**Background**

We build driving and flight simulators for virtual reality arcades and small training rooms. Our seats and cabins now stand still. We need a motion base that moves them in all six directions: an electric six-axis Stewart platform, anchored to the floor. Arcade staff have hand tools and a grease gun, nothing more.

**Goals**

- Carry 300 kg, with its centre of gravity up to 400 mm above the mounting face.
- Move, from mid height and one direction at a time, ±90 mm in heave, ±100 mm in surge and sway, ±12° in roll and pitch, and ±15° in yaw.
- Heave at 250 mm/s at any height.
- At mid height, accelerate the full load at 5 m/s² upwards and sideways together.
- Hold its position when the power fails.
- Take fresh grease without any dismantling of the drives.

**Constraints**

- Floor space 1.6 × 1.4 m. The mounting face is at most 600 mm above the floor when settled, so that people can step on.
- Mass 100 kg without the control cabinet, as it is carried in by hand.
- Supply 230 V, with 4.5 kW of motor power in all. The drives' electronics stand in a separate cabinet, and every cable must unplug at the platform.
- All exposed metal is connected to protective earth.
- Floor anchors are M10. Seat frames and cabins bolt down on a flat face with M6 screws.
- Indoor use at 10 to 35 °C, with ordinary dust, several hours a day.
- 60 platforms a year, at a making cost under €12,000 each without the cabinet.
- We have a general machine shop with lathes, mills, grinding, sheet-metal work and welding. Our regular suppliers cover castings, forgings, extrusions, mouldings, coatings, electronics and drive parts.

---

**What one leg must do**

I allow 20 kg for the moving top, so 320 kg hangs on six legs. Settled, with the legs 46.7° above level, each carries 320 × 9.81 / (6 × 0.728) = 0.72 kN. An uneven pose raises this to about 1.5 kN, an estimate still to be tested.

The hard case is 5 m/s² upwards and sideways together. At mid height the upward part gives 320 × 14.8 / (6 × 0.80) = 0.98 kN. The side force is 320 × 5 = 1.6 kN. With the load's centre 478 mm above the upper joints, the balance of forces and moments puts 0.73 of it on the worst leg. Together that is 2.2 kN.

**Straight legs or cranks**

Six motors with cranks and fixed rods would lie low. But ±90 mm of heave needs an arm longer than 90 mm, and a standing load of 1.5 kN on it asks for 135 N m. A 750 W motor gives 2.4 N m continuously, so each would need a reducer of more than 55:1 with little backlash. Six of those don't suit the cost aim. I take six ball screw cylinders, driven directly.

A motor beside each barrel would shorten the leg, but adds a belt, two pulleys and a box, six times. In line, the retracted leg is 516 mm between joint centres and the settled top is at 538 mm. That is under 600, so the belt isn't worth buying.

**Where the joints sit**

The lower joints lie 538 mm out along three radii, in pairs 162 mm apart, and the upper ones 387.5 mm out, in pairs 150 mm apart. Heave of ±90 mm then takes the leg from 523 to 667 mm. A stroke of 160 mm gives 516 to 676.

Settled, a leg leans 43° from vertical. On a level seat its joint would start that far out of line, with little or no swing left before its yokes meet. All twelve seats therefore slope 35°, which leaves the joint under 10° out of line at rest. Rod ends swing too little for the rest of the travel, so each end gets a universal joint with ±32° on both axes.

**Screw, motor and brake**

A 25 mm screw with a lead of 5 mm moves 250 mm/s at 3,000 rpm. The rated thrust is 2.4 × 2π / 0.005 × 0.9 = 2.7 kN, and the peak 8.1 kN. A lead of 10 would halve the rated thrust to 1.36 kN, less than the worst standing load. A lead of 4 would heave at only 235 mm/s near the top.

In the hard case the load takes 1.9 N m. Spinning up about 2 × 10⁻⁴ kg m² of screw and rotor takes another 1.8. The sum of 3.7 N m is above the rating but well under the 7.2 N m peak, and lasts only moments.

Ball screws run back, so each motor has a spring-applied brake of 3.2 N m. It holds 3.2 × 2π / (0.005 × 0.9) = 4.5 kN, three times the worst standing load.

The frameless rotor sits on a hollow shaft that is keyed to the screw and clamped by a lock nut. A double-row angular contact bearing takes thrust both ways, and a small floating bearing steadies the tail. The rod has no guide against turning. Its 18° of twist is worth 0.25 mm of stroke, which the controller corrects.

**A cylinder made on the lathe**

At 360 legs a year, turning suits every round piece without tooling. Rear cap, motor housing, bearing collar, barrel, its flange, front cap and piston are 6061-T6. Seats that must run true are cut in one chucking where the tool can reach them. Eight M4 rods draw cap, housing and collar together; at peak pull each sees 1 kN. The housing's wall, 77 mm over 68, carries 8.1 kN at 8 MPa.

The rod is a 45 mm C45 tube, ground and chromed, with room for the screw inside. It runs in a bronze bush and on a wear ring. Its flange and hollow flange screw, the rotor shaft and the bearing's clamp ring are C45 too. An acetal guide steadies the screw's tip.

**Running past the end**

Hall switches on a strip in the barrel trip within 1.3 mm of each end. A quick stop takes 2.6 mm more, and the polyurethane buffers begin at 4. In a crash at peak thrust the screw may see about 20 kN, an estimate. The barrel's thinnest ring, 60 mm over 56.5, then carries 62 MPa. The eight M4 screws of its flange take 2.5 kN each, but clamp with only about 1.9 kN at 1.5 N m. The joint can open, so screws and flange must be worked out for this load. Steel stop rings of 42CrMo4 on both sides of the upper buffer spread the blow.

**One yoke, twenty-four times**

The same yoke serves both halves of all joints. That makes 1,440 a year, enough to pay for an investment casting tool, where milling forks from solid would waste most of the bar. It is 42CrMo4, with only its flange and ears machined. Eight M6 bolts at 6 N m clamp with about 5 kN each, 40 kN against the 8.1 kN peak. On the bought cross, half the peak at about 10 mm from the shoulder of a 14 mm trunnion gives 150 MPa.

**Base and top**

The floor carries the base, so a laser-cut 9.53 mm sheet of 5052 replaces a welded frame and serves the cost aim. It has three lobes with eleven anchor holes each, and a screwed-on rail stiffens each side for carrying.

The sloping seats would be slow to mill from solid. Three lower and three upper mounts are sand cast in A356, each with two seats milled from its foot.

The top is one 4.76 mm sheet with 26 mm rims. A 3 mm brace welded under each long side closes it into a box. Three M6 points in each upper mount take the payload straight into the castings.

**Leads that don't flex inside**

Motor, brake, encoder and switches all stay on the cylinder, so no lead inside the leg moves. They run through ducts and keyways to a power and a signal connector on the rear cap. Two bare spot faces in the cap take the earth lugs. Base and top have earth points of their own.

Outside the leg, a flexible 4 mm² earth lead joins each rod's flange to its upper mount. Its ends are fixed 72 and 81 mm from the joint's centre, so they stay less than 155 mm apart however the joint swings. A lead of 200 mm can't pull tight.

**Assembly and greasing**

Nut, rod and piston are joined first, then go with the screw into the collar. Rotor, barrel, upper buffer and front cap follow, then housing, rear cap and encoder. The legs are bolted to the base and their rods backed off 2.5 mm. The top is lowered, and each rod is run up into its seat. The rods' earth leads go on last.

For greasing, the platform settles and a brass plug comes out of each barrel. The gun then meets a cone in the rod that feeds the nut. For a new wiper, the rod's earth lead, the upper joint, the flange screw and the rod's flange come off. The top must first be emptied and propped, as five legs can't hold it still. Three timber posts, 80 mm square and 610 mm long, come in the box. They stand on the floor in the base's three windows, under the middle of the top's long rims. The top is run down onto them, 98 mm above its settled height, and the power is locked off. Its centre of gravity lies between the posts, so it can't sink without pressing on one of them. Whether a pull on the spanner can still shift it is to be tested.

**Check against the brief**

- Payload 300 kg: leg thrust met by estimate, 1.5 of 2.7 kN at rest in the worst pose. The top's sag, estimated at 1.1 mm with the load spread and 2.3 mm with it between the mounts, is to be tested.
- Travel: met. Heave is ±100 mm, and the other five moves keep every leg between 529 and 660 mm.
- Heave speed: met, 293 mm/s at the slowest place, the top.
- Acceleration: met by calculation, 3.7 of 7.2 N m.
- Power failure: met by calculation, to be tested.
- Greasing: met, through one plug a leg.
- Floor space: met by the platform, 1,407 × 1,239 mm, or 1,308 deep with the top 100 mm out in sway. I ask the buyer whether the fence may stand outside the 1.6 × 1.4 m. Settled height: met, 538 mm.
- Mass: missed. Base 34, top 20, cylinders 38, rods 18 and crosses 3 make about 113 kg. I ask the buyer whether it may be carried in as base, top and six legs, none over 34 kg, and bolted up on site. If not, 13 kg must come out of base plate, yokes and rods, and their strength be worked out again.
- Supply: met, 6 × 750 W = 4.5 kW. The draw in use is to be measured.
- Unplugging: met, for the legs' twelve cables and the two earth leads of base and top. Screwed on, those two would miss the target, so each has a single-pole plug within 300 mm of its earth point. It unlocks only with a tool, so that nobody pulls it while the legs are live. M10 anchors and M6 points: met.
- Earth continuity: to be tested. Greased bearings are no sure path, so each rod has a flexible earth lead from its flange to the top. Whether these leads, and the top's own, keep clear of the yokes in every move is to be tested too.
- Several hours a day at up to 35 °C: to be tested for motor heat. The life of screw, nut and bearings is still to be worked out.
- Dust and 10 °C: not shown. Each leg has a rod wiper and a gauze breather, but a dusty run and a cold start are to be tested.
- Cost: not costed. Direct drive, six equal legs, one yoke and the flat base serve it.

Some weak spots stay open. At full stroke the rod's guides are only 47 mm apart, so their side load must be worked out. The upper yokes pass within about 2 mm in the worst mix of strokes, and must be trimmed if tolerances can use that up. A crash at peak thrust slightly exceeds the thrust bearing's static rating, so bearing and nut must then be inspected. Both buffers need more give, or the bearing a higher rating. The buffer forces are untested. Used grease stays in the barrel until an overhaul, whose interval must be set from the room there. The joints can pinch, so the platform must be fenced. The fence's gate takes a two-channel safety switch, which comes with the cabinet and acts on its stop circuit. When the gate opens, all six legs stop and their brakes drop. They start again only from a button outside the fence, with the gate shut.

**Open points**

The model that follows still has the full 113 kg. It shows the earth points of base, top and rods, but not the leads screwed to them, nor the timber posts.

- Needed before release: the buyer's answers on carrying and the fence, and the changes, sums, tests and costing still open above.

design.py (build123d, millimetres) builds the pieces and their assembly, and ends with product, the parts list, where each made piece names the folder of its shop programs. Its other words: bodies: what moves as one, the first standing still; joins: how the copies of a body hold; joints: a tree, each at 0 in the pose drawn; loops: pins that close a linkage; couples: gears, screws, belts and cables; cables: drawn only; order: each copy with the way it comes from, and how far; show: about six seconds of the product at work; carries: the load of its use; yearly: how many are made in a year; spec: the ratings, loads, sizes and flows of such a product; drives: what moves each axis; tools: tool points with their payload; unit: two parts of one bought reducer or screw; tolerances: datums, sizes and fits that matter, by piece. Part 1 of 3:

FILE: design.py
"""Six-axis electric Stewart motion platform: 300 kg payload, six inline 750 W ball screw cylinders of 160 stroke."""

import math
from functools import cache
from types import SimpleNamespace

from build123d import *


def sin(degrees):
    return math.sin(math.radians(degrees))


def cos(degrees):
    return math.cos(math.radians(degrees))


def polar(radius, angle):
    return radius * cos(angle), radius * sin(angle)


# ---------------------------------------------------------------- shop standards
FIT = 0.04  # clearance of pilots and running fits, off the shaft
PRESS, DOWEL_GRIP, RUBBER_GRIP = 0.04, 0.02, 0.2  # interference of cups and bush; of dowels; of seals
LEAD = 0.5  # lead-in chamfer
PITCH = {3: 0.5, 4: 0.7, 5: 0.8, 6: 1, 8: 1.25}
CORE = {3: 2.5, 4: 3.3, 5: 4.2, 6: 5, 8: 6.8}
CLEAR = {2: 2.4, 3: 3.4, 4: 4.5, 5: 5.5, 6: 6.6, 8: 9, 10: 10.5}
SUNK_HEAD = 2.24  # ISO 10642 head, in diameters
REAM_STOCK = 0.2
CHIP_ROOM = 1.6  # drilled hole under a blind thread, in pitches

# ---------------------------------------------------------------- layout
CORNERS = (210, 330, 90)  # of the base; those of the top lie between them
TOP_CORNERS = (270, 30, 150)
LOW_R, LOW_HALF, LOW_Z = 538, 81, 84  # lower cross centres: out along a corner, to each side of it, height
UP_R, UP_HALF = 387.5, 75
SEAT_SLOPE = 35  # all twelve seats, each sloping along a side of the base
STROKE, OVERRUN = 160, 4  # OVERRUN: past each end to the buffer; a limit trips within 1.3, and a quick stop from full speed takes 2.6 more
# The upper buffer takes the 12 J of a leg at full speed, and the motor's peak thrust behind them, within BUFFER_GIVE; the lower one within 4.5.
BUFFER_GIVE, STOP_ROOM = 6, 2  # STOP_ROOM: what the upper buffer then has left to give, and the nut to the tip guide
BACK_OFF = 2.5  # of each rod while the top is put on
JOINT_SWING = 32  # the full strokes ask up to 31 of a pivot, and its yokes would meet at 35
ROD_TWIST = 20  # the rod has no stop and could turn right round; the top's moves ask 18 of it

# ---------------------------------------------------------------- universal joints
YOKE_H = 50  # flange face to cross centre
FLANGE_D, FLANGE_T = 100, 7
BOLT_CIRCLE, BOLTS, BOLT_START = 84, 8, 22.5  # bolt circle and pilot of the ISO 7646 flange 100
PILOT_D, PILOT_PLAY, PILOT_H, RECESS_DEPTH = 57, 0.1, 2, 2.5
BOLT, BOLT_L, BOLT_THREAD, BOLT_THROUGH = 6, 16, 10.5, 17  # BOLT_THROUGH: holes at the thin end of a wedge
EAR_D, EAR_IN, EAR_OUT, EAR_STOCK = 38, 32, 45, 1
ARM_ROOT_W, FORK_GAP, FORK_KNEE, FORK_TOP = 50, 28, 18, 33
NECK_D, NECK_Z, NECK_FLARE, SHOULDER_Z = 62, (11, 16), 3, 32
HUB_D, HUB_H, ROOT_RADIUS = 62, 1.5, 1
BOLT_ROOM_D, BOLT_ROOM_Z = 15, 30  # lets a bolt in under the ear
CUP_D, CUP_L, CUP_SPAN = 24, 17, 88  # cross kit 24 x 88, locked inside the ears, with the needles' room
TRUNNION_D, CROSS_SPAN, CROSS_HUB_D, CROSS_HUB_T = 14, 81, 26, 19
SNAP_GROOVE_D, SNAP_D, SNAP_T, SNAP_GAP = 22, 28, 1.2, 20.5  # the kit's C-rings come in steps of 0.03, and are picked for an end float under 0.05
EAR_MOUTH, SCOOP, SCOOP_D = 0.3, 3.5, 18  # chamfer on the inside of each ear; it is deeper on the far side, where the trunnion swings in

# ---------------------------------------------------------------- cylinder; *_Z are stations above the lower cross
CAP_Z, CAP_D, CAP_L = YOKE_H, 95, 34
HOUSING_Z, HOUSING_D, HOUSING_L = CAP_Z + CAP_L, 77, 99
COLLAR_Z, COLLAR_D, COLLAR_L = HOUSING_Z + HOUSING_L, 91, 40
RING_GAP, RING_T = 0.7, 7.8  # the gap is 0.5 at least, so that the flange always bears on the barrel's foot
RING_Z = COLLAR_Z + COLLAR_L + RING_GAP
FOOT_D, FOOT_T, FOOT_SUNK = 68, 21, 19
BARREL_Z, BARREL_D, BARREL_BORE, BARREL_L = COLLAR_Z + COLLAR_L - FOOT_SUNK, 60, 50, 234
GLAND_HEAD, GLAND_L = 8, 21
GLAND_Z = BARREL_Z + BARREL_L + GLAND_HEAD - GLAND_L
ROD_D, ROD_L, CHROME, ROD_SUNK = 45, 221, 0.02, 2  # ROD_SUNK: in its flange
LOWER_BUFFER = (48, 38, 13)  # outside, bore, thickness
UPPER_BUFFER, STOP_RING = (53, 46.5, 18), (53.2, 45.8, 2.5)  # a steel ring on each side of this buffer
STOP_Z = GLAND_Z - UPPER_BUFFER[2] - 2 * STOP_RING[2]
PISTON_Z, ROD_Z = BARREL_Z + LOWER_BUFFER[2] + OVERRUN, STOP_Z - OVERRUN - STROKE
PISTON_D, NUT_COLLAR_T = 49.5, 3  # the ball nut's collar lies between piston and rod
PISTON_L = ROD_Z - NUT_COLLAR_T - PISTON_Z
ROD_FLANGE_Z, ROD_FLANGE_T = ROD_Z + ROD_L - ROD_SUNK, BOLT_L - FLANGE_T
LEG_L = ROD_FLANGE_Z + ROD_FLANGE_T + YOKE_H

CAP_SPIGOT, COLLAR_SPIGOT = 3, 12  # in the motor housing
TIE_CIRCLE, TIES, TIE, TIE_L = 82, 8, 4, 150
TIE_SEAT, TIE_HEAD_BORE, TIE_FREE, TIE_THREAD = 4.5, 7.5, 12, 23
LOCK_ANGLES, LOCK_H = (0, 180, 270), 8  # set screws in the collar, on three of the tie rods
HOOK_ANGLES, HOOK_H, HOOK_D, HOOK_DEPTH = (45, 90, 135, 225, 315), 34, 4, 5  # hook spanner holes
RING_CIRCLE, RING_SCREWS, RING_SCREW_L, RING_HEAD_DEPTH, RING_THREAD = 77, 8, 12, 4.4, 10

# Breathing: the rod's 0.4 l/s leave by two holes on the barrel's upper side, a groove round its foot and a gauze plug under the collar.
# This way is about 55 mm2 throughout, which keeps the barrel within 0.01 bar of the room
AIR_Z, AIR_ANGLES, AIR_HOLE_D, AIR_GROOVE_D, AIR_GROOVE_W = 215, (45, 135), 7, 61, 8
BREATHER_ANGLE, BREATHER, BREATHER_PITCH, BREATHER_L, BREATHER_KEY, BREATHER_SUNK, GAUZE_T = 270, 12, 1.5, 8, 8, 0.5, 0.3
ROD_VENT_D, ROD_VENT_H = 4, 23.5  # one in each of the rod's flats, so that its bore breathes past the nut, not through it

# motor, brake and encoder
STATOR_D, STATOR_BORE, STACK_L, STATOR_Z = 68, 42, 48, 115
WINDING_D, WINDING_BORE, WINDING_L = 58, 44, 6
HOUSING_REAR_BORE = 66
ROTOR_D, ROTOR_BORE = 41, 26
SLEEVE_BORE, SLEEVE_COLLAR_D, SLEEVE_NOSE_D = 17, 32, 27
KEY_W, KEY_L, KEY_SUNK, KEYWAY_RISE = 5, 16, 3, 2.3  # DIN 6885 A 5 x 5 x 16
ROTOR_KEY_Z, BRAKE_KEY_Z = 139, 95
MOUTH_H, CAVITY_D, CAVITY_DEPTH, CAP_WEB = 4, 68, 22, 10  # the terminal room behind the yoke's pilot
ENCODER_Z = CAP_Z + CAVITY_DEPTH
ENCODER_D, ENCODER_L, ENCODER_GAP, ENCODER_BORE = 38, 16, 1.5, 8
HUB_SCREW_L, HUB_THREAD, TAIL_L = 10, 8.5, 10
TETHER_ANGLE, TETHER_R, TETHER_PITCH, TETHER_W, TETHER_T = 270, 23.5, 8, 14, 0.3
BRAKE_Z, BRAKE_D, BRAKE_L, BRAKE_BORE = ENCODER_Z + CAP_WEB, 62, 24, 15
BRAKE_CIRCLE, BRAKE_ANGLES, BRAKE_SCREW_L, BRAKE_HEAD = 53, (115, 235, 355), 30, (6, 3.2)
BRAKE_NOTCH_R, BRAKE_NOTCH_W = 26.5, 11
TAIL_BEARING = (12, 28, 8)  # 6001; its outer ring floats in the rear cap
TAIL_BEARING_Z = ENCODER_Z + 0.5
EARTH_ANGLES, EARTH_R, EARTH, EARTH_SCREW_L = (220, 67.5), 24, 4, 8  # one screw for the supply's earth, one for the stator's core
EARTH_SPOT, EARTH_WASHER = (8.5, 0.3), (8, 4.3, 0.5)  # the spot faces are cut after anodising
LUG_T, LUG_L, LUG_BARREL_D = 0.8, 11, 3.6
SMALL_SCREW_L, SMALL_FLANGE_T, SMALL_THREAD = 8, 2.5, 7  # M3 screws of encoder and receptacles

# receptacles
POWER_ANGLE, SIGNAL_ANGLE = 292.5, 247.5
SOCKET_H, SOCKET_FLAT, SOCKET_FLANGE, SOCKET_HOLES, PORT_D = 21, 46, 25, 19.8, 13  # flange of M17 and M23 receptacles
FLAT_START, PORT_DEPTH = SOCKET_H - SOCKET_FLANGE / 2 - 0.2, 16  # the flats stop short of the flange bolts
SOCKET_D, SOCKET_RISE, SOCKET_BACK, SOCKET_NOSE = 19, 24, 11, 38

# ways of the leads
MOTOR_LEAD_ANGLE, SWITCH_ANGLE = 22.5, 90  # the switches and their lead keep to the leg's upper side, where no grease runs
DUCT_R, DUCT_W, DUCTS = 29.5, 6.35, ((MOTOR_LEAD_ANGLE, 16), (SWITCH_ANGLE, 10))  # angle and length of each in the rear cap
LEAD_WAY_W, LEAD_WAY_R = 6, 37.1  # keyway in the motor housing, behind the stator
WAY_D, WAY_R, WAY_SLOT_W, FOOT_SLOT_L = 6, 30.5, 6.35, 12  # hole in the collar; slots in its spigot and in the barrel's foot
WAY_SEAL_D, WAY_SEAL_L = 6.8, 8  # drawn free; the hole squeezes its wall by a sixth
MOTOR_LEAD_D, EARTH_LEAD_D, ENCODER_LEAD_D, THIN_LEAD_D = 3.6, 2.3, 3, 2
# Keyed sockets in the terminal room: width, height, length and the plug's tail
LARGE_SOCKET, SMALL_SOCKET, SOCKET_WALL = (7.5, 10.5, 15, 7), (7, 4.8, 9, 4), 1
CLOCK_ANGLE, CLOCK_PIN_SUNK = 157.5, 3  # pins that line these ways up
CLOCK_PIN, CLOCK_PIN_R, HOUSING_PIN, HOUSING_PIN_R = (3, 6), 30, (2, 6), 36.2

# screw drive
SCREW_D, SCREW_LEAD = 25, 5
THRUST_BEARING = (20, 47, 20.6)  # 3204 2RS
CLAMP_D, CLAMP_PITCH, CLAMP_T, CLAMP_BORE, CLAMP_THREAD = 50, 1, 7, 35, 5
CLAMP_HOLES, CLAMP_CIRCLE, CLAMP_HOLE_D, CLAMP_HOLE_DEPTH = 4, 42, 3.2, 3.5
CLAMP_Z = COLLAR_Z - COLLAR_SPIGOT
THRUST_Z = CLAMP_Z + CLAMP_T
THRUST_TOP = THRUST_Z + THRUST_BEARING[2]
ABUTMENT_D, WEB_BORE = 41, 31
SHAFT_SEAL = (28, 35, 4)  # runs on the screw's collar, and keeps the grease from motor, brake and encoder
SLEEVE_L = THRUST_Z - STATOR_Z
LOCK_NUT_D, LOCK_NUT_L, LOCK_NUT_PITCH = 28, 8, 1
NUT_D, NUT_L, NUT_FLATS, NUT_FLAT_ANGLES, NUT_PILOT_L = 40, 35, 36, (0, 180), 8  # its flats are as long as the piston, which covers them
ROD_THREAD_D, ROD_PITCH, ROD_BORE, ROD_RELIEF_D, RELIEF_W = 35, 1.5, 33.4, 32.7, 2.5
SKIRT_L, NOSE_THREAD_DEPTH, HEAD_THREAD_DEPTH = NUT_PILOT_L + 0.5, 20.5, 18  # in the rod: the seat of the nut's pilot, and the thread at each end
ROD_FLATS, ROD_FLAT_ANGLES, ROD_FLAT_H, ROD_FLAT_L = 41, (90, 270), 10.5, 16  # for a spanner; at full stroke they stop short of the bush
ROD_SCREW_L, ROD_SCREW_R = 3, 21.6  # set screw through the nut's collar, on the rod's end
PISTON_SCREW_L, PISTON_SCREW_ANGLES, DIMPLE_DEPTH = 5, (90, 270), 2  # set screws under the wear ring, into dimples in the nut
ROD_KEY, ROD_KEY_D, ROD_KEY_L, ROD_LEAD_IN, KEY_POCKET_RADIUS = 40, 43, ROD_SUNK + 0.3, 30, 12  # four flats on the rod's end; a cone under them leads the wiper on
FLANGE_SCREW_L, FLANGE_SCREW_HEAD, FLANGE_SCREW_KEY, FLANGE_SCREW_BORE, FLANGE_HOLE_D, FLANGE_SEAT_D = 20, 41.5, 17, 17.5, 35.5, 42.5
GUIDE_Z = PISTON_Z + NUT_L + STROKE + OVERRUN + BUFFER_GIVE + STOP_ROOM
GUIDE_D, GUIDE_T, TIP_D, TIP_L, TIP_KEY, END_PLAY = 33.2, 4, 12, 8, 6, 0.15
GUIDE_VENT_D, GUIDE_VENT_CIRCLE, GUIDE_VENTS = 4, 24, 3
MAGNET, MAGNET_H = (49, 44, 4), 8.7
BAND_ROOT_D, BAND_H, BAND_W, BAND_PLAY = 47, 1.3, 6, 0.06  # at the piston's lower end, 47 from the bush at full stroke
GROOVE_PLAY = 0.1  # on each side of these two rings
GLAND_THREAD_D, GLAND_PITCH, GLAND_RELIEF_D, GLAND_PILOT_D, GLAND_PILOT_L = 55, 1.5, 52.8, 56.5, 3
STOP_SEAT_D, STOP_SEAT_L, BUFFER_ROOM_D = 53.4, BUFFER_GIVE + 0.5, 56.5  # after its give the upper buffer fills 83 % of its room
GLAND_HOOK_ANGLE, GLAND_HOOK_H, GLAND_HOOK = 270, 16.5, (3, 2)  # hook spanner hole
BUSH_D, BUSH_L, GLAND_LIP_BORE = 50, 15, 46
WIPER_D, WIPER_BASE, WIPER_L, WIPER_LIP, WIPER_KEEP_D = 52, 3.5, 5, 44.1, 50  # it sits in a groove, behind a lip of WIPER_KEEP_D

# limit switches: a strip board in a keyway of the barrel
STRIP_WAY_W, STRIP_WAY_R = 10, 27.7
STRIP_Z, STRIP_W, STRIP_L, STRIP_T, STRIP_LEAD_H = 210, 9.4, 191, 0.8, 3.1
STRIP_PIN_Z, STRIP_PIN_PROUD, STRIP_HOLE_D = 222, 0.5, 3.1  # a pin in the barrel's foot sets the board along the stroke, within 0.2
MAGNET_Z = PISTON_Z + MAGNET_H + MAGNET[2] / 2
# A switch trips HALL_REACH before the magnet's middle comes to it, less on the side of the nut's steel collar.
# With the scatter of switch, gap and pin, that is 0.1 to 1.3 past the end of the stroke.
HALL_REACH, HALL_TRIP = {"retracted": 3.3, "extended": 2.5}, 0.8

# Grease point. With the leg retracted and the brass plug out, the gun's nozzle seats in a cone in the rod, and feeds a groove round the nut's pilot.
GREASE_ANGLE, GREASE_Z = 180, 242
PLUG, PLUG_PITCH, PLUG_L, PLUG_COLLAR, PLUG_HEAD, PLUG_KEY = 10, 1, 8, (13, 1.5), (9, 3.5), 5  # it goes through the saddle into the barrel
INLET_D, GREASE_HOLE_D, GREASE_GROOVE_D, GREASE_GROOVE_W = 5, 2, 37, 3  # the cone is that of a DIN 3405 nipple
SADDLE_W, SADDLE_L, SADDLE_T, SADDLE_SEAT_T, SADDLE_SPREAD = 26, 20, 4, 3.5, 18

# ---------------------------------------------------------------- base
BASE_T, BASE_SIDE = 9.53, 450
LOBE_END, LOBE_HALF, LOBE_RADIUS, NOTCH_RADIUS = 720, 215, 75, 60
SPOKE_HALF, WINDOW_SIDE, WINDOW_END, WINDOW_RADIUS = 88, 320, 427, 80
ANCHOR_D = 11
ANCHORS = [(696, 0)] + [(r, s * t) for r, t in ((696, 95), (677, 161), (617, 192), (563, 176), (489, 97)) for s in (1, -1)]
WEDGE_W, WEDGE_UP, WEDGE_DOWN, WEDGE_BACK = 116, 48, 53, 56  # width; seat above and below its centre; slope of the back
DRAFT, CAST_RADIUS, STOCK = 2, 4, 2.5
MOUNT_SCREW, MOUNT_SCREW_L, MOUNT_THREAD = 8, 25, 18
WEDGE_SCREWS = ((-44, 38), (-44, -22), (0, 0))  # along and across a wedge from its seat's centre
WEDGE_DOWEL, DOWEL, DOWEL_SUNK, DOWEL_SLOT = (-60, 12), (6, 16), 9, 8  # one dowel in a hole, the other in a slot
BOND, BOND_THREAD, BASE_BOND = 5, 7.5, (0, 650)  # bare tapped holes for the earth leads of base and top
TOP_BONDS = ((-50, 94), (-50, -94), (67.5, 32))  # in each upper mount: one for each of its two rods, and one for the top's own lead
RAIL_L, RAIL_H, RAIL_IN = 904, 20, 399.5  # 2.4 clear of the mounts' cast sides
RAIL_SCREWS, RAIL_PITCH, RAIL_SCREW, RAIL_SCREW_L, RAIL_THREAD = 5, 215, 5, 20, 12

# ---------------------------------------------------------------- top
TOP_T, TOP_BEND, RIM_H, TOP_RISE = 4.76, 6, 26, 78  # TOP_RISE: top face over the upper crosses
TOP_END, TOP_SIDE = 488, 335
OPENING_END, OPENING_SIDE, OPENING_RADIUS = 278, 184, 50
PAD_IN, PAD_OUT, PAD_HALF, PAD_SIDE, PAD_T = 323, 467, 122, 318, 12  # the foot of an upper mount
VEE_W, VEE_HALF, VEE_NARROW, VEE_BEVEL, SPOT_D = 116, 95, 48, 22, 104  # the V under the foot
# Nine holes in each corner, out along it and across: the mount's screws and dowels, and tapped points for the payload
TOP_SCREWS, TOP_SCREW, TOP_SCREW_L = ((340, 110), (340, -110), (455, 65), (455, -65)), 5, 16
TOP_DOWELS, TOP_DOWEL = ((380, 110), (380, -110)), (6, 12)
PAYLOAD_POINTS, PAYLOAD_SCREW = ((420, 110), (420, -110), (455, 0)), 6
BRACE_T, BRACE_IN, BRACE_SLOPE, BRACE_GAP = 3.04, 200, 6, 6  # closes each side into a box between the mounts

LEG_SPAN = math.dist((LOW_R, LOW_HALF), (UP_R * cos(60) + UP_HALF * sin(60), UP_R * sin(60) - UP_HALF * cos(60)))
UP_Z = LOW_Z + math.sqrt(LEG_L**2 - LEG_SPAN**2)
TOP_Z = UP_Z + TOP_RISE


# ================================================================ frames
def at_corner(angle, out, across, z=0):
    return Vector(out, across, z).rotate(Axis.Z, angle)


def leg_frames(corner, side):
    """One leg: its own frame (z up the leg, y upward), its two crosses and its four yokes (x through the ears)."""
    low = at_corner(corner, LOW_R, side * LOW_HALF, LOW_Z)
    high = at_corner(corner + side * 60, UP_R, -side * UP_HALF, UP_Z)
    normal = at_corner(corner + side * 150, sin(SEAT_SLOPE), 0, cos(SEAT_SLOPE))
    uphill = at_corner(corner + side * 150, -cos(SEAT_SLOPE), 0, sin(SEAT_SLOPE))
    axis = (high - low).normalized()
    across = uphill.cross(axis).normalized()
    yokes = [Location(Plane(centre - way * YOKE_H, ears, way)) for centre, ears, way in
             ((low, uphill, normal), (low, across, -axis), (high, across, axis), (high, uphill, -normal))]
    crosses = [Location(Plane(centre, across, across.cross(uphill))) for centre in (low, high)]
    return SimpleNamespace(low=low, high=high, normal=normal, uphill=uphill, axis=axis, across=across,
                           place=Location(Plane(low, across, axis)), yokes=yokes, crosses=crosses)


def radial(angle, radius, z):
    """A place on a round piece: z points outward, y along the piece's axis."""
    return Location(Plane((*polar(radius, angle), z), (*polar(1, angle + 90), 0), (*polar(1, angle), 0)))


def tangential(angle, out, across, z):
    """A place in a round room: x points outward, z anticlockwise round it."""
    return Location(Plane(at_corner(angle, out, across, z), at_corner(angle, 1, 0), at_corner(angle, 0, 1)))


def circle_of(diameter, count, start=0):
    return [polar(diameter / 2, start + k * 360 / count) for k in range(count)]


def hexagon(end, side, corners):
    """A triangle whose sides lie `side` from the centre, with its corners cut off at `end`."""
    half = (side - end * cos(60)) / sin(60)
    return [tuple(at_corner(corner, end, s * half))[:2] for corner in corners for s in (-1, 1)]


LEGS = [leg_frames(corner, side) for corner in CORNERS for side in (-1, 1)]
FLIP = Rot(180, 0, 0)
BOLT_HOLES = circle_of(BOLT_CIRCLE, BOLTS, BOLT_START)
TOE_BOLTS = [BOLT_HOLES[0], BOLT_HOLES[-1]]  # on a seat, x runs toward the thin end
DEEP_BOLTS = BOLT_HOLES[1:-1]
TIE_HOLES = circle_of(TIE_CIRCLE, TIES)
RING_HOLES = circle_of(RING_CIRCLE, RING_SCREWS, BOLT_START)
BRAKE_HOLES = [polar(BRAKE_CIRCLE / 2, angle) for angle in BRAKE_ANGLES]
TETHER_HOLES = [tuple(at_corner(TETHER_ANGLE, TETHER_R, s * TETHER_PITCH / 2))[:2] for s in (1, -1)]
EARTH_HOLES = [polar(EARTH_R, angle) for angle in EARTH_ANGLES]
CLOCK_HOLE, HOUSING_HOLE, WAY_HOLE = polar(CLOCK_PIN_R, CLOCK_ANGLE), polar(HOUSING_PIN_R, CLOCK_ANGLE), polar(WAY_R, SWITCH_ANGLE)
SOCKET_SCREWS = circle_of(SOCKET_HOLES * math.sqrt(2), 4, 45)
SOCKET_SEATS = [radial(angle, SOCKET_FLAT, SOCKET_H) for angle in (POWER_ANGLE, SIGNAL_ANGLE)]
BREATHER_SEAT = radial(BREATHER_ANGLE, COLLAR_D / 2, AIR_Z - COLLAR_Z)
SADDLE_ANGLES = (GREASE_ANGLE - SADDLE_SPREAD, GREASE_ANGLE + SADDLE_SPREAD)
SADDLE_OUT, PLUG_SEAT_R = BARREL_D / 2 + SADDLE_T, BARREL_D / 2 + SADDLE_SEAT_T
ROD_SCREW_SEAT = Pos(*polar(ROD_SCREW_R, NUT_FLAT_ANGLES[0]), PISTON_L) * FLIP
MOTOR_MOUTH = tangential(337.5, 23.5, 1, ENCODER_Z - LARGE_SOCKET[1] / 2)
BRAKE_MOUTH = MOTOR_MOUTH * Pos(0, (LARGE_SOCKET[1] + SMALL_SOCKET[1]) / 2)
SWITCH_MOUTH = tangential(160, 27, -2.5, ENCODER_Z - SMALL_SOCKET[1] / 2) * FLIP
ENCODER_MOUTH = tangential(195, 22.2, 3, ENCODER_Z - 13.5)
RAIL_HOLES = [(k - (RAIL_SCREWS - 1) / 2) * RAIL_PITCH for k in range(RAIL_SCREWS)]
EARS = [Location(Plane((s * CUP_SPAN / 2, 0, YOKE_H), (0, 0, 1), (s, 0, 0))) for s in (1, -1)]

# The mounts have their origin on the plate that carries them, at the radius of their crosses, with x outward.
WEDGES = [Pos(0, s * LOW_HALF) * Rot(0, 0, s * 150) * Pos(-YOKE_H * sin(SEAT_SLOPE), 0) for s in (1, -1)]
LOW_SEAT_H = LOW_Z - BASE_T - YOKE_H * cos(SEAT_SLOPE)
LOW_SEATS = [wedge * Pos(0, 0, LOW_SEAT_H) * Rot(0, SEAT_SLOPE, 0) for wedge in WEDGES]
UP_SEATS = [Pos(0, s * UP_HALF, TOP_T - TOP_RISE) * Rot(180 + s * SEAT_SLOPE, 0, 0) * Pos(0, 0, -YOKE_H) * Rot(0, 0, -s * 90) for s in (1, -1)]


def on_wedges(spots):
    return [tuple((wedge * Pos(along, -s * across)).position)[:2] for wedge, s in zip(WEDGES, (1, -1)) for along, across in spots]


MOUNT_HOLES, MOUNT_DOWELS = on_wedges(WEDGE_SCREWS), on_wedges([WEDGE_DOWEL])
LOW_MOUNTS = [Rot(0, 0, corner) * Pos(LOW_R, 0, BASE_T) for corner in CORNERS]
UP_MOUNTS = [Rot(0, 0, corner) * Pos(UP_R, 0, TOP_Z - TOP_T) for corner in TOP_CORNERS]
BRACES = [Rot(0, 0, corner - 90) * Pos(0, BRACE_IN, TOP_Z - TOP_T) * Rot(-BRACE_SLOPE, 0, 0) * Pos(0, 0, -BRACE_T) for corner in CORNERS]
RAILS = [Rot(0, 0, corner + 150) * Pos(0, -RAIL_IN, BASE_T) * Rot(90, 0, 0) for corner in CORNERS]


# ================================================================ features
def contour(corners):
    """Corners (diameter, z) or (diameter, z, chamfer) of a turned section, as points with the chamfers cut."""
    points = []
    for before, here, after in zip(corners[-1:] + corners, corners, corners[1:] + corners[:1]):
        for other in (before, after) if len(here) == 3 else (here,):
            step = here[2] / math.hypot((other[0] - here[0]) / 2, other[1] - here[1]) if other is not here else 0
            points.append((here[0] + (other[0] - here[0]) * step, here[1] + (other[1] - here[1]) * step))
    return points


def section(corners):
    """The half section of a turned piece, ready to revolve about z."""
    with BuildSketch(Plane.XZ) as sketch:
        Polygon(*[(d / 2, z) for d, z in contour(corners)], align=None)
    return sketch.sketch


def annulus(outside, bore, length, edge=0, z=0):
    chamfered = (edge,) if edge else ()
    return [(outside, z, *chamfered), (outside, z + length, *chamfered), (bore, z + length, *chamfered), (bore, z, *chamfered)]


class Bore(BasePartObject):
    """A hole that goes down from its place, in steps of (diameter, depth)."""

    def __init__(self, *steps):
        solids = [Solid.make_cylinder(d / 2, depth, Plane(origin=(0, 0, -depth))) for d, depth in steps]
        super().__init__(solids[0].fuse(*solids[1:]) if solids[1:] else solids[0], mode=Mode.SUBTRACT)


def drill_depth(size, thread):
    return thread + CHIP_ROOM * PITCH[size]


def tapped(size, thread):
    """The steps of a blind tapped hole."""
    return (size, thread), (CORE[size], drill_depth(size, thread))


def reamed(diameter, depth):
    """The steps of a blind dowel hole."""
    return (diameter, depth), (diameter - REAM_STOCK, depth + 0.6)


def recess():
    """Takes a yoke's pilot."""
    with BuildPart() as room:
        revolve(section([(0, 0), (PILOT_D + 2 * LEAD, 0), (PILOT_D, -LEAD), (PILOT_D, -RECESS_DEPTH), (0, -RECESS_DEPTH)]))
    return room.part


ON_BASE = (Align.CENTER, Align.CENTER, Align.MIN)


# ================================================================ base
def base_outline():
    """Corners (x, y, radius) of the base plate."""
    notch = (BASE_SIDE - LOBE_HALF * sin(60)) / cos(60)
    lobe = ((notch, -LOBE_HALF, NOTCH_RADIUS), (LOBE_END, -LOBE_HALF, LOBE_RADIUS), (LOBE_END, LOBE_HALF, LOBE_RADIUS), (notch, LOBE_HALF, NOTCH_RADIUS))
    return [(*tuple(at_corner(corner, r, t))[:2], radius) for corner in CORNERS for r, t, radius in lobe]


def window_outline(corner):
    """Corners (x, y, radius) of the five-sided window between two spokes."""
    widest = (WINDOW_SIDE * cos(60) + SPOKE_HALF * sin(60), WINDOW_SIDE * sin(60) - SPOKE_HALF * cos(60))
    end = (WINDOW_END, (WINDOW_SIDE - WINDOW_END * cos(60)) / sin(60))
    points = ((SPOKE_HALF / sin(60), 0), (widest[0], -widest[1]), (end[0], -end[1]), end, widest)
    return [(*tuple(at_corner(corner, r, t))[:2], WINDOW_RADIUS) for r, t in points]


def rounded(corners):
    with BuildSketch() as sketch:
        Polygon(*[corner[:2] for corner in corners], align=None)
        for x, y, radius in [corner for corner in corners if len(corner) == 3]:
            fillet(sketch.vertices().sort_by_distance((x, y, 0))[0], radius)
    return sketch.sketch


def spots(places, points):
    return [tuple((place * Pos(*point)).position)[:2] for place in places for point in points]


ANCHOR_SPOTS = spots([Rot(0, 0, corner) for corner in CORNERS], ANCHORS)
MOUNT_SPOTS, DOWEL_SPOTS = spots(LOW_MOUNTS, MOUNT_HOLES), spots(LOW_MOUNTS, MOUNT_DOWELS)
RAIL_SPOTS = spots(RAILS, [(x, 0, BASE_T / 2) for x in RAIL_HOLES])


def make_base_plate():
    with BuildPart() as plate:
        extrude(rounded(base_outline()), BASE_T)
        for corner in CORNERS:
            extrude(rounded(window_outline(corner)), BASE_T, mode=Mode.SUBTRACT)
        with Locations(*ANCHOR_SPOTS):
            Hole(ANCHOR_D / 2)
        with Locations(*DOWEL_SPOTS):
            Hole((DOWEL[0] - DOWEL_GRIP) / 2)
        with Locations(BASE_BOND):
            Hole(BOND / 2)
        for size, points in ((MOUNT_SCREW, MOUNT_SPOTS), (RAIL_SCREW, RAIL_SPOTS)):
            with Locations(*[Pos(*point) * FLIP for point in points]):
                CounterSinkHole(CLEAR[size] / 2, SUNK_HEAD * size / 2, BASE_T + 1, 90)
    return plate.part


def make_rail():
    with BuildPart() as rail:
        Box(RAIL_L, RAIL_H, BASE_T, align=(Align.CENTER, Align.MIN, Align.MIN))
        with Locations(*[Pos(x, 0, BASE_T / 2) * Rot(90, 0, 0) for x in RAIL_HOLES]):
            Bore(*tapped(RAIL_SCREW, RAIL_THREAD))
    return rail.part


@cache
def lower_mount_casting():
    """Two wedges that meet in a mitre, with stock on the seats and underneath."""
    toe = WEDGE_DOWN * cos(SEAT_SLOPE) + STOCK
    ridge = (WEDGES[0] * Pos(-WEDGE_UP * cos(SEAT_SLOPE), 0, LOW_SEAT_H + WEDGE_UP * sin(SEAT_SLOPE)))
    with BuildPart() as casting:
        with BuildSketch(WEDGES[0] * Pos(toe, 0, -STOCK)):
            Rectangle(2 * WEDGE_W, WEDGE_W, align=(Align.MAX, Align.CENTER))
        extrude(amount=LOW_Z, taper=DRAFT)
        split(bisect_by=Plane(LOW_SEATS[0] * Pos(0, 0, STOCK)), keep=Keep.BOTTOM)
        split(bisect_by=Plane(ridge * Rot(0, -WEDGE_BACK, 0)), keep=Keep.BOTTOM)
        fillet([edge for edge in casting.edges() if edge.center().Z > 0], CAST_RADIUS)
        split(bisect_by=Plane.XZ, keep=Keep.BOTTOM)
        mirror(about=Plane.XZ)
        fillet(casting.edges().filter_by(Plane.XZ).sort_by_distance((0, 0, LOW_SEAT_H))[0], CAST_RADIUS)
    return casting.part


def make_lower_mount():
    with BuildPart() as mount:
        add(lower_mount_casting())
        split(bisect_by=Plane.XY)
        for seat in LOW_SEATS:
            split(bisect_by=Plane(seat), keep=Keep.BOTTOM)
        with Locations(*LOW_SEATS):
            add(recess(), mode=Mode.SUBTRACT)
            with Locations(*DEEP_BOLTS):
                Bore(*tapped(BOLT, BOLT_THREAD))
            with Locations(*TOE_BOLTS):
                Bore((BOLT, BOLT_THROUGH))
        with Locations(*[Pos(*point) * FLIP for point in MOUNT_HOLES]):
            Bore(*tapped(MOUNT_SCREW, MOUNT_THREAD))
        with Locations(Pos(*MOUNT_DOWELS[0]) * FLIP):
            Bore(*reamed(DOWEL[0], DOWEL_SUNK))
        with BuildSketch(Pos(*MOUNT_DOWELS[1])):
            SlotOverall(DOWEL_SLOT, DOWEL[0] + FIT, rotation=90)
        extrude(amount=DOWEL_SUNK, mode=Mode.SUBTRACT)
    return mount.part


# ================================================================ top
TOP_FLAT = hexagon(TOP_END - TOP_BEND - TOP_T, TOP_SIDE - TOP_BEND - TOP_T, TOP_CORNERS)
OPENING = [(*point, OPENING_RADIUS) for point in hexagon(OPENING_END, OPENING_SIDE, TOP_CORNERS)]
TOP_SCREW_SPOTS, TOP_DOWEL_SPOTS, PAYLOAD_SPOTS = (spots([Rot(0, 0, corner) for corner in TOP_CORNERS], points) for points in (TOP_SCREWS, TOP_DOWELS, PAYLOAD_POINTS))
FOOT_SCREWS, FOOT_DOWELS, FOOT_POINTS = (spots([Pos(-UP_R, 0)], points) for points in (TOP_SCREWS, TOP_DOWELS, PAYLOAD_POINTS))
FOOT_DOWEL_DEPTH = 8


def make_top_plate():
    """One sheet with six rims folded down; z = 0 is the payload face."""
    outer = TOP_BEND + TOP_T
    with BuildPart() as top:
        with BuildSketch():
            Polygon(*TOP_FLAT, align=None)
            add(rounded(OPENING), mode=Mode.SUBTRACT)
        extrude(amount=-TOP_T)
        for start, end in zip(TOP_FLAT, TOP_FLAT[1:] + TOP_FLAT[:1]):
            along = Vector(end) - Vector(start)
            with BuildSketch(Plane((*end, -outer), along.cross(Vector(0, 0, 1)), -along)):
                Circle(outer)
                Circle(TOP_BEND, mode=Mode.SUBTRACT)
                Rectangle(outer, outer, align=Align.MIN, mode=Mode.INTERSECT)
                with Locations((TOP_BEND, 0)):
                    Rectangle(TOP_T, RIM_H - outer, align=(Align.MIN, Align.MAX))
            extrude(amount=along.length)
        with Locations(*TOP_SCREW_SPOTS):
            CounterSinkHole(CLEAR[TOP_SCREW] / 2, SUNK_HEAD * TOP_SCREW / 2, TOP_T + 1, 90)
        with Locations(*TOP_DOWEL_SPOTS):
            Bore((TOP_DOWEL[0] - DOWEL_GRIP, TOP_T))
        with Locations(*PAYLOAD_SPOTS):
            Bore((CLEAR[PAYLOAD_SCREW], TOP_T))
    return top.part


def brace_outline():
    """From the sheet down to the rim; each end is notched round the corner of a mount's foot."""
    rim, out, across = TOP_SIDE - TOP_T, PAD_IN - BRACE_GAP, PAD_HALF + BRACE_GAP
    half = [((out - BRACE_IN * cos(60)) / sin(60), BRACE_IN), (out * sin(60) - across * cos(60), out * cos(60) + across * sin(60), 2 * CAST_RADIUS + BRACE_GAP),
            ((rim * sin(60) - across) / cos(60), rim)]
    flat = [(x, (side - BRACE_IN) / cos(BRACE_SLOPE), *radius) for x, side, *radius in half]
    return flat + [(-x, *rest) for x, *rest in reversed(flat)]


def make_top_brace():
    """Its open ends vent the box"""
    with BuildPart() as brace:
        extrude(rounded(brace_outline()), BRACE_T)
    return brace.part


@cache
def upper_mount_casting():
    """A foot with a V under it, with stock on the top face and on the V."""
    knee, nose = (PAD_SIDE - PAD_HALF * sin(60)) / cos(60), (PAD_SIDE - PAD_OUT * cos(60)) / sin(60)
    outline = [(PAD_IN, -PAD_HALF), (knee, -PAD_HALF), (PAD_OUT, -nose), (PAD_OUT, nose), (knee, PAD_HALF), (PAD_IN, PAD_HALF)]
    with BuildPart() as vee:
        with BuildSketch():
            half = [(-VEE_W / 2, VEE_NARROW), (VEE_BEVEL - VEE_W / 2, VEE_HALF), (VEE_W / 2, VEE_HALF)]
            Polygon(*[(x, -y) for x, y in half], *half[::-1], align=None)
        extrude(amount=-TOP_RISE, taper=DRAFT)
        for seat in UP_SEATS:
            split(bisect_by=Plane(seat * Pos(0, 0, STOCK)), keep=Keep.BOTTOM)
    with BuildPart() as casting:
        with BuildSketch(Plane.XY.offset(STOCK)):
            add(rounded([(r - UP_R, t, 2 * CAST_RADIUS) for r, t in outline]))
        extrude(amount=-PAD_T - STOCK, taper=DRAFT)
        add(vee.part)
        fillet(casting.faces().filter_by(Plane.XY).sort_by_distance((0, VEE_HALF, -PAD_T))[0].inner_wires()[0].edges(), CAST_RADIUS - 1)
    return casting.part


def make_upper_mount():
    with BuildPart() as mount:
        add(upper_mount_casting())
        split(bisect_by=Plane.XY, keep=Keep.BOTTOM)
        with Locations(*UP_SEATS):
            Cylinder(SPOT_D / 2, FLANGE_D / 4, align=ON_BASE, mode=Mode.SUBTRACT)
            add(recess(), mode=Mode.SUBTRACT)
            with Locations(*DEEP_BOLTS):
                Bore(*tapped(BOLT, BOLT_THREAD))
            with Locations(*TOE_BOLTS):
                Bore((BOLT, BOLT_THROUGH))
        with Locations(*[Pos(*point, -PAD_T) * FLIP for point in TOP_BONDS]):
            Bore(*tapped(BOND, BOND_THREAD))
        for size, points in ((TOP_SCREW, FOOT_SCREWS), (PAYLOAD_SCREW, FOOT_POINTS)):
            with Locations(*points):
                Bore((size, PAD_T))
        with Locations(FOOT_DOWELS[0]):
            Bore(*reamed(TOP_DOWEL[0], FOOT_DOWEL_DEPTH))
        with BuildSketch(Pos(*FOOT_DOWELS[1])):
            SlotOverall(DOWEL_SLOT, TOP_DOWEL[0] + FIT, rotation=90)
        extrude(amount=-FOOT_DOWEL_DEPTH, mode=Mode.SUBTRACT)
    return mount.part


# ================================================================ universal joint
def yoke_side():
    """The outline of an arm, seen along the bore."""
    with BuildSketch(Plane.YZ) as side:
        with Locations((0, YOKE_H)):
            Circle(EAR_D / 2)
        Rectangle(ARM_ROOT_W, FLANGE_T, align=(Align.CENTER, Align.MIN))
        make_hull()
    return side.sketch


@cache
def yoke_casting(stock=0):
    """The yoke before its holes and the ears' inner faces; stock goes on the flange's face and pilot."""
    reach, top = 2 * math.hypot(EAR_OUT, EAR_D / 2), YOKE_H + EAR_D
    x, y = BOLT_HOLES[0]
    with BuildPart() as yoke:
        extrude(yoke_side(), EAR_OUT, both=True)
        revolve(section([(0, FLANGE_T), (NECK_D + 2 * NECK_FLARE, FLANGE_T), (NECK_D, NECK_Z[0]), (NECK_D, NECK_Z[1]),
                         (2 * EAR_OUT + 2, SHOULDER_Z), (reach + 4, SHOULDER_Z + 6), (reach + 4, top), (0, top)]), mode=Mode.INTERSECT)
        with BuildSketch(Plane.XZ):
            half = [(FORK_GAP / 2, FLANGE_T), (FORK_GAP / 2, FORK_KNEE), (EAR_IN - EAR_STOCK, FORK_TOP), (EAR_IN - EAR_STOCK, top)]
            Polygon(*half, *[(-u, z) for u, z in reversed(half)], align=None)
        extrude(amount=FLANGE_D, both=True, mode=Mode.SUBTRACT)
        with BuildSketch():
            with GridLocations(2 * x + FLANGE_D - BOLT_ROOM_D, 2 * y + FLANGE_D - BOLT_ROOM_D, 2, 2):
                RectangleRounded(FLANGE_D, FLANGE_D, BOLT_ROOM_D / 2)
        extrude(amount=BOLT_ROOM_Z, mode=Mode.SUBTRACT)
        pilot = PILOT_D - PILOT_PLAY + 2 * stock
        revolve(section([(0, -PILOT_H - stock), (pilot, -PILOT_H - stock, LEAD), (pilot + 4 * stock, -stock), (FLANGE_D, -stock), (FLANGE_D, FLANGE_T, LEAD),
                         (HUB_D, FLANGE_T), (HUB_D - 2 * HUB_H, FLANGE_T + HUB_H), (0, FLANGE_T + HUB_H)]))
        roots = [(FORK_GAP / 2, FLANGE_T + HUB_H), (NECK_D / 2 + NECK_FLARE, FLANGE_T)]
        fillet([yoke.edges().sort_by_distance((s * u, 0, z))[0] for u, z in roots for s in (1, -1)], ROOT_RADIUS)
    return yoke.part


def ear_bore():
    """The cup's seat; z = 0 is the cup's end."""
    inner, outer = EAR_IN - CUP_SPAN / 2, EAR_OUT - CUP_SPAN / 2
    with BuildPart() as bore:
        revolve(section([(0, inner), (CUP_D + 2 * EAR_MOUTH, inner), (CUP_D, inner + EAR_MOUTH), (CUP_D, outer - LEAD), (CUP_D + 2 * LEAD, outer), (0, outer)]))
        with Locations(((CUP_D - SCOOP_D) / 2 + SCOOP, 0, inner)):
            Cone(SCOOP_D / 2, SCOOP_D / 2 - SCOOP - 0.5, SCOOP + 0.5, align=ON_BASE)
    return bore.part


def make_yoke():
    with BuildPart() as yoke:
        add(yoke_casting())
        with Locations((0, 0, FORK_TOP)):
            Box(2 * EAR_IN, FLANGE_D, YOKE_H, align=ON_BASE, mode=Mode.SUBTRACT)
        with Locations(*BOLT_HOLES):
            Hole(CLEAR[BOLT] / 2, FLANGE_T)
        with Locations(*EARS):
            add(ear_bore(), mode=Mode.SUBTRACT)
    return yoke.part


def make_cross():
    shoulder = CUP_SPAN / 2 - CUP_L - LEAD
    with BuildPart() as arm:
        revolve(section([(0, 0), (TRUNNION_D + 3, 0), (TRUNNION_D + 3, shoulder - 3), (TRUNNION_D, shoulder), (TRUNNION_D, CROSS_SPAN / 2, 1), (0, CROSS_SPAN / 2)]))
    with BuildPart() as cross:
        Cylinder(CROSS_HUB_D / 2, CROSS_HUB_T)
        fillet(cross.edges().filter_by(GeomType.CIRCLE), 3)
        with Locations(*[radial(angle, 0, 0) for angle in range(0, 360, 90)]):
            add(arm.part)
    return cross.part


SNAP_SEAT = EAR_IN - SNAP_T - CUP_SPAN / 2


def make_needle_cup():
    """Cup, needles and lip seal; z = 0 is the closed end."""
    floor, bore, outside, seal = (CROSS_SPAN - CUP_SPAN + FIT) / 2, TRUNNION_D + FIT, CUP_D + PRESS, 1.5
    with BuildPart() as cup:
        revolve(section([(0, 0), (0, floor), (bore, floor), (bore, -CUP_L), (CUP_D - 3, -CUP_L, LEAD), (CUP_D - 3, seal - CUP_L), (outside, seal - CUP_L, LEAD), (outside, 0, 0.3)]))
        revolve(section(annulus(SNAP_D, SNAP_GROOVE_D, SNAP_T + 0.2, z=SNAP_SEAT)), mode=Mode.SUBTRACT)
    return cup.part


def make_flange_bolt():
    flange, across_flats, height = 13, 8, 6.8
    with BuildPart() as bolt:
        with BuildSketch():
            for turn in (0, 30):
                RegularPolygon(across_flats / 2, 6, major_radius=False, rotation=turn)
        extrude(amount=height)
        revolve(section([(0, -BOLT_L), (BOLT, -BOLT_L, 0.6), (BOLT, 0), (flange, 0), (flange, 1.6, 0.4), (0, 1.6)]))
        with Locations((0, 0, height)):
            Bore((5, 2))
    return bolt.part


# ================================================================ cylinder: made pieces, each with z = 0 at its station
CAP_TOP, BRAKE_SEAT, SPIGOT_R = CAP_L + CAP_SPIGOT, CAVITY_DEPTH + CAP_WEB, (HOUSING_REAR_BORE + BRAKE_D) / 4
CAP_OUTSIDE = [(CAP_D, 0, LEAD), (CAP_D, CAP_L, LEAD), (HOUSING_REAR_BORE - FIT, CAP_L), (HOUSING_REAR_BORE - FIT, CAP_TOP, LEAD)]
CAP_FRONT = [(BRAKE_D, CAP_TOP, LEAD), (BRAKE_D, BRAKE_SEAT), (TAIL_BEARING[1], BRAKE_SEAT)]
CAP_REAR = [(TAIL_BEARING[1], CAVITY_DEPTH, LEAD), (PILOT_D, CAVITY_DEPTH), (PILOT_D, 0, LEAD)]


def make_rear_cap():
    with BuildPart() as cap:
        revolve(section(CAP_OUTSIDE + CAP_FRONT + CAP_REAR))
        revolve(section(annulus(CAVITY_D, ENCODER_D, CAVITY_DEPTH - MOUTH_H, z=MOUTH_H)), mode=Mode.SUBTRACT)
        with Locations(*[Pos(*point) * FLIP for point in BOLT_HOLES]):
            Bore(*tapped(BOLT, BOLT_THREAD))
        with Locations(*[Pos(*point) * FLIP for point in TIE_HOLES]):
            Bore((TIE_HEAD_BORE, TIE_SEAT), (CLEAR[TIE], CAP_L))
        with Locations(*[(*point, BRAKE_SEAT) for point in BRAKE_HOLES + TETHER_HOLES]):
            Bore((3, CAP_WEB))
        with Locations(*[Pos(*point, CAVITY_DEPTH) * FLIP for point in EARTH_HOLES]):
            Bore(EARTH_SPOT, (EARTH, CAP_WEB))
        with Locations((*HOUSING_HOLE, CAP_L)):
            Bore((HOUSING_PIN[0], CLOCK_PIN_SUNK))
        for radius, floor in ((DUCT_R, CAVITY_DEPTH), (SPIGOT_R, CAP_L)):  # each duct, and a gap in the spigot beside it
            with BuildSketch(Plane.XY.offset(floor)):
                for angle, length in DUCTS:
                    with Locations(Rot(0, 0, angle) * Pos(radius, 0)):
                        SlotOverall(length, DUCT_W, rotation=90)
            extrude(amount=CAP_L, mode=Mode.SUBTRACT)
        with Locations(*SOCKET_SEATS):
            with Locations((0, FLAT_START - SOCKET_H)):
                Box(CAP_L, CAP_L, SOCKET_RISE, align=(Align.CENTER, Align.MIN, Align.MIN), mode=Mode.SUBTRACT)
            Bore((PORT_D, PORT_DEPTH))
            with Locations(*SOCKET_SCREWS):
                Bore(*tapped(3, SMALL_THREAD))
    return cap.part


STATOR_SEAT = STATOR_Z - HOUSING_Z
HOUSING_OUTSIDE = [(HOUSING_D, 0, 0.3), (HOUSING_D, HOUSING_L, 0.3)]
HOUSING_INSIDE = [(STATOR_D, HOUSING_L, LEAD), (STATOR_D, STATOR_SEAT), (HOUSING_REAR_BORE, STATOR_SEAT), (HOUSING_REAR_BORE, 0, LEAD)]

HOUSING_PIN_PLACES, PIN_ROOM = [Pos(*HOUSING_HOLE) * FLIP, Pos(*HOUSING_HOLE, HOUSING_L)], CLOCK_PIN_SUNK + 0.5


def keyway(angle, width, radius, length):
    """What a broach takes from the wall of a bore."""
    return Rot(0, 0, angle) * Solid.make_box(radius, width, length, Plane(origin=(0, -width / 2, 0)))


def make_motor_housing():
    with BuildPart() as housing:
        revolve(section(HOUSING_OUTSIDE + HOUSING_INSIDE))
        add(keyway(SWITCH_ANGLE, LEAD_WAY_W, LEAD_WAY_R, HOUSING_L), mode=Mode.SUBTRACT)
        with Locations(*HOUSING_PIN_PLACES):
            Bore((CLEAR[HOUSING_PIN[0]], PIN_ROOM))
    return housing.part


COLLAR_WEB = COLLAR_L - FOOT_SUNK
SEAL_SEAT, THRUST_SEAT = COLLAR_WEB - SHAFT_SEAL[2], THRUST_TOP - COLLAR_Z
CLAMP_RELIEF = (CLAMP_D + 0.5, CLAMP_THREAD - COLLAR_SPIGOT, CLAMP_T - COLLAR_SPIGOT)  # diameter, from, to
COLLAR_OUTSIDE = [(STATOR_D - FIT, -COLLAR_SPIGOT, 1), (STATOR_D - FIT, 0), (COLLAR_D, 0, LEAD), (COLLAR_D, COLLAR_L, 0.3)]
COLLAR_FRONT = [(FOOT_D, COLLAR_L, LEAD), (FOOT_D, COLLAR_WEB), (SHAFT_SEAL[1], COLLAR_WEB, 0.3), (SHAFT_SEAL[1], SEAL_SEAT), (WEB_BORE, SEAL_SEAT)]
COLLAR_SEAT = [(WEB_BORE, THRUST_SEAT), (THRUST_BEARING[1], THRUST_SEAT), (THRUST_BEARING[1], CLAMP_RELIEF[2], LEAD)]
COLLAR_THREAD = [(CLAMP_RELIEF[0], CLAMP_RELIEF[2]), CLAMP_RELIEF[:2], (CLAMP_D, CLAMP_RELIEF[1]), (CLAMP_D, -COLLAR_SPIGOT)]
LOCK_DEPTH, VENT_L, SPIGOT_SLOT_L = (COLLAR_D - TIE_CIRCLE) / 2, (COLLAR_D - FOOT_D) / 2 + 1, COLLAR_SPIGOT - 0.5


def make_bearing_collar():
    with BuildPart() as collar:
        revolve(section(COLLAR_OUTSIDE + COLLAR_FRONT + COLLAR_SEAT + COLLAR_THREAD))
        with Locations(*[Pos(*point) * FLIP for point in TIE_HOLES]):
            Bore((CLEAR[TIE], TIE_FREE), *tapped(TIE, TIE_THREAD))
        with Locations(*[(*point, COLLAR_L) for point in RING_HOLES]):
            Bore(*tapped(4, RING_THREAD))
        with Locations((*CLOCK_HOLE, COLLAR_WEB)):
            Bore(*reamed(CLOCK_PIN[0] - DOWEL_GRIP, CLOCK_PIN_SUNK))
        with Locations(Pos(*HOUSING_HOLE) * FLIP):
            Bore((HOUSING_PIN[0], CLOCK_PIN_SUNK))
        with Locations(*[radial(angle, COLLAR_D / 2, LOCK_H) for angle in LOCK_ANGLES]):
            Bore((3, LOCK_DEPTH))
        with Locations(*[radial(angle, COLLAR_D / 2, HOOK_H) for angle in HOOK_ANGLES]):
            Bore((HOOK_D, HOOK_DEPTH))
        with Locations(BREATHER_SEAT):
            Bore((BREATHER, VENT_L))
        with Locations((*WAY_HOLE, COLLAR_WEB)):
            Bore((WAY_D, COLLAR_WEB + 1))
        with BuildSketch(Plane.XY.offset(-COLLAR_SPIGOT)):
            SlotCenterPoint(polar(STATOR_D / 2, SWITCH_ANGLE), WAY_HOLE, WAY_SLOT_W)
        extrude(amount=SPIGOT_SLOT_L, mode=Mode.SUBTRACT)
    return collar.part


CLAMP_OUTSIDE = [(CLAMP_D, 0, 0.7), (CLAMP_D, CLAMP_THREAD, 0.7), (THRUST_BEARING[1] - 0.5, CLAMP_THREAD), (THRUST_BEARING[1] - 0.5, CLAMP_T)]
CLAMP_INSIDE = [(ABUTMENT_D, CLAMP_T), (ABUTMENT_D, CLAMP_T - 1), (CLAMP_BORE, CLAMP_T - 1), (CLAMP_BORE, 0, LEAD)]


def make_clamp_ring():
    """Screws into the collar and clamps the thrust bearing's outer ring"""
    with BuildPart() as ring:
        revolve(section(CLAMP_OUTSIDE + CLAMP_INSIDE))
        with Locations(*[Pos(*point) * FLIP for point in circle_of(CLAMP_CIRCLE, CLAMP_HOLES)]):
            Bore((CLAMP_HOLE_D, CLAMP_HOLE_DEPTH))
    return ring.part


SLEEVE_OUTSIDE = [(ROTOR_BORE - FIT, 0, LEAD), (ROTOR_BORE - FIT, STACK_L), (SLEEVE_COLLAR_D, STACK_L), (SLEEVE_COLLAR_D, SLEEVE_L, (SLEEVE_COLLAR_D - SLEEVE_NOSE_D) / 2)]
SLEEVE_INSIDE = [(SLEEVE_BORE, SLEEVE_L, 0.3), (SLEEVE_BORE, 0, 0.3)]


def make_rotor_shaft():
    """Hollow and keyed; the lock nut clamps it and the thrust bearing against the screw's collar, so that it has no backlash"""
    with BuildPart() as shaft:
        revolve(section(SLEEVE_OUTSIDE + SLEEVE_INSIDE))
        add(keyway(0, KEY_W, SLEEVE_BORE / 2 + KEYWAY_RISE, SLEEVE_L), mode=Mode.SUBTRACT)
    return shaft.part


BARREL_SHOULDER = STOP_Z - BARREL_Z
BARREL_RELIEF = (BUFFER_ROOM_D, BARREL_SHOULDER + STOP_SEAT_L, GLAND_Z - BARREL_Z - GLAND_PITCH)  # the upper buffer swells into it
BARREL_OUTSIDE = [(FOOT_D - FIT, 0, LEAD), (FOOT_D - FIT, FOOT_T, 0.3), (BARREL_D, FOOT_T), (BARREL_D, BARREL_L)]
BARREL_MOUTH = [(GLAND_PILOT_D, BARREL_L, 0.3), (GLAND_PILOT_D, BARREL_L - GLAND_PILOT_L)]
BARREL_THREAD = [(GLAND_THREAD_D, BARREL_L - GLAND_PILOT_L), (GLAND_THREAD_D, BARREL_RELIEF[2]), (BARREL_RELIEF[0], BARREL_RELIEF[2]), BARREL_RELIEF[:2]]
BARREL_INSIDE = [(STOP_SEAT_D, BARREL_RELIEF[1]), (STOP_SEAT_D, BARREL_SHOULDER), (BARREL_BORE, BARREL_SHOULDER), (BARREL_BORE, 0, 1)]
BARREL_WALL, FOOT_WALL = (BARREL_D - BARREL_BORE) / 2, (FOOT_D - BARREL_BORE) / 2
AIR_GROOVE = (AIR_GROOVE_D, AIR_Z - BARREL_Z - AIR_GROOVE_W / 2, AIR_Z - BARREL_Z + AIR_GROOVE_W / 2)  # root, from, to
AIR_SEATS = [radial(angle, AIR_GROOVE_D / 2, AIR_Z - BARREL_Z) for angle in AIR_ANGLES]
STRIP_PIN_SEAT = radial(SWITCH_ANGLE, FOOT_D / 2, STRIP_PIN_Z - BARREL_Z)
PLUG_HOLE, *SADDLE_HOLES = [radial(angle, BARREL_D / 2, GREASE_Z - BARREL_Z) for angle in (GREASE_ANGLE, *SADDLE_ANGLES)]


def make_barrel():
    with BuildPart() as barrel:
        revolve(section(BARREL_OUTSIDE + BARREL_MOUTH + BARREL_THREAD + BARREL_INSIDE))
        revolve(section(annulus(FOOT_D, AIR_GROOVE_D, AIR_GROOVE_W, z=AIR_GROOVE[1])), mode=Mode.SUBTRACT)
        add(keyway(SWITCH_ANGLE, STRIP_WAY_W, STRIP_WAY_R, BARREL_L), mode=Mode.SUBTRACT)
        add(keyway(SWITCH_ANGLE, WAY_SLOT_W, FOOT_D / 2, FOOT_SLOT_L), mode=Mode.SUBTRACT)
        with Locations(Pos(*CLOCK_HOLE) * FLIP):
            Bore((CLEAR[CLOCK_PIN[0]], PIN_ROOM))
        with Locations(*AIR_SEATS):
            Bore((AIR_HOLE_D, FOOT_WALL))
        with Locations(STRIP_PIN_SEAT):
            Bore((CLOCK_PIN[0] - DOWEL_GRIP, FOOT_WALL))
        with Locations(PLUG_HOLE):
            Bore((PLUG, BARREL_WALL + 1))
        with Locations(*SADDLE_HOLES):
            Bore((3, BARREL_WALL + 1))
    return barrel.part


STOP_SECTION = annulus(*STOP_RING, 0.3)


def make_stop_ring():
    """One spreads the blow of the nut's collar over the whole buffer, the other takes it into the front cap's face"""
    with BuildPart() as ring:
        revolve(section(STOP_SECTION))
    return ring.part


RING_RECESS = BARREL_Z + FOOT_T - RING_Z
RING_OUTSIDE = [(COLLAR_D, 0, 0.3), (COLLAR_D, RING_T, 1)]
RING_INSIDE = [(BARREL_D + 0.3, RING_T), (BARREL_D + 0.3, RING_RECESS, LEAD), (FOOT_D + 0.3, RING_RECESS), (FOOT_D + 0.3, 0, 0.3)]


def make_barrel_flange():
    """Draws the barrel's foot down into the collar; its screws take 1.5 N m, which dishes it by 0.3."""
    with BuildPart() as flange:
        revolve(section(RING_OUTSIDE + RING_INSIDE))
        with Locations(*[(*point, RING_T) for point in RING_HOLES]):
            Bore((TIE_HEAD_BORE, RING_HEAD_DEPTH), (CLEAR[4], RING_T))
    return flange.part


GLAND_NECK = GLAND_L - GLAND_HEAD - GLAND_PILOT_L
GLAND_OUTSIDE = [(GLAND_THREAD_D, 0, 1), (GLAND_THREAD_D, GLAND_NECK - RELIEF_W), (GLAND_RELIEF_D, GLAND_NECK - RELIEF_W), (GLAND_RELIEF_D, GLAND_NECK),
                 (GLAND_PILOT_D - FIT, GLAND_NECK, 0.3), (GLAND_PILOT_D - FIT, GLAND_L - GLAND_HEAD), (BARREL_D, GLAND_L - GLAND_HEAD), (BARREL_D, GLAND_L, LEAD)]
WIPER_SEAT = GLAND_L - WIPER_L
WIPER_GROOVE_W = WIPER_BASE + 0.1
GLAND_INSIDE = [(WIPER_KEEP_D, GLAND_L, 0.3), (WIPER_KEEP_D, WIPER_SEAT), (GLAND_LIP_BORE, WIPER_SEAT), (GLAND_LIP_BORE, BUSH_L), (BUSH_D, BUSH_L), (BUSH_D, 0, 0.3)]
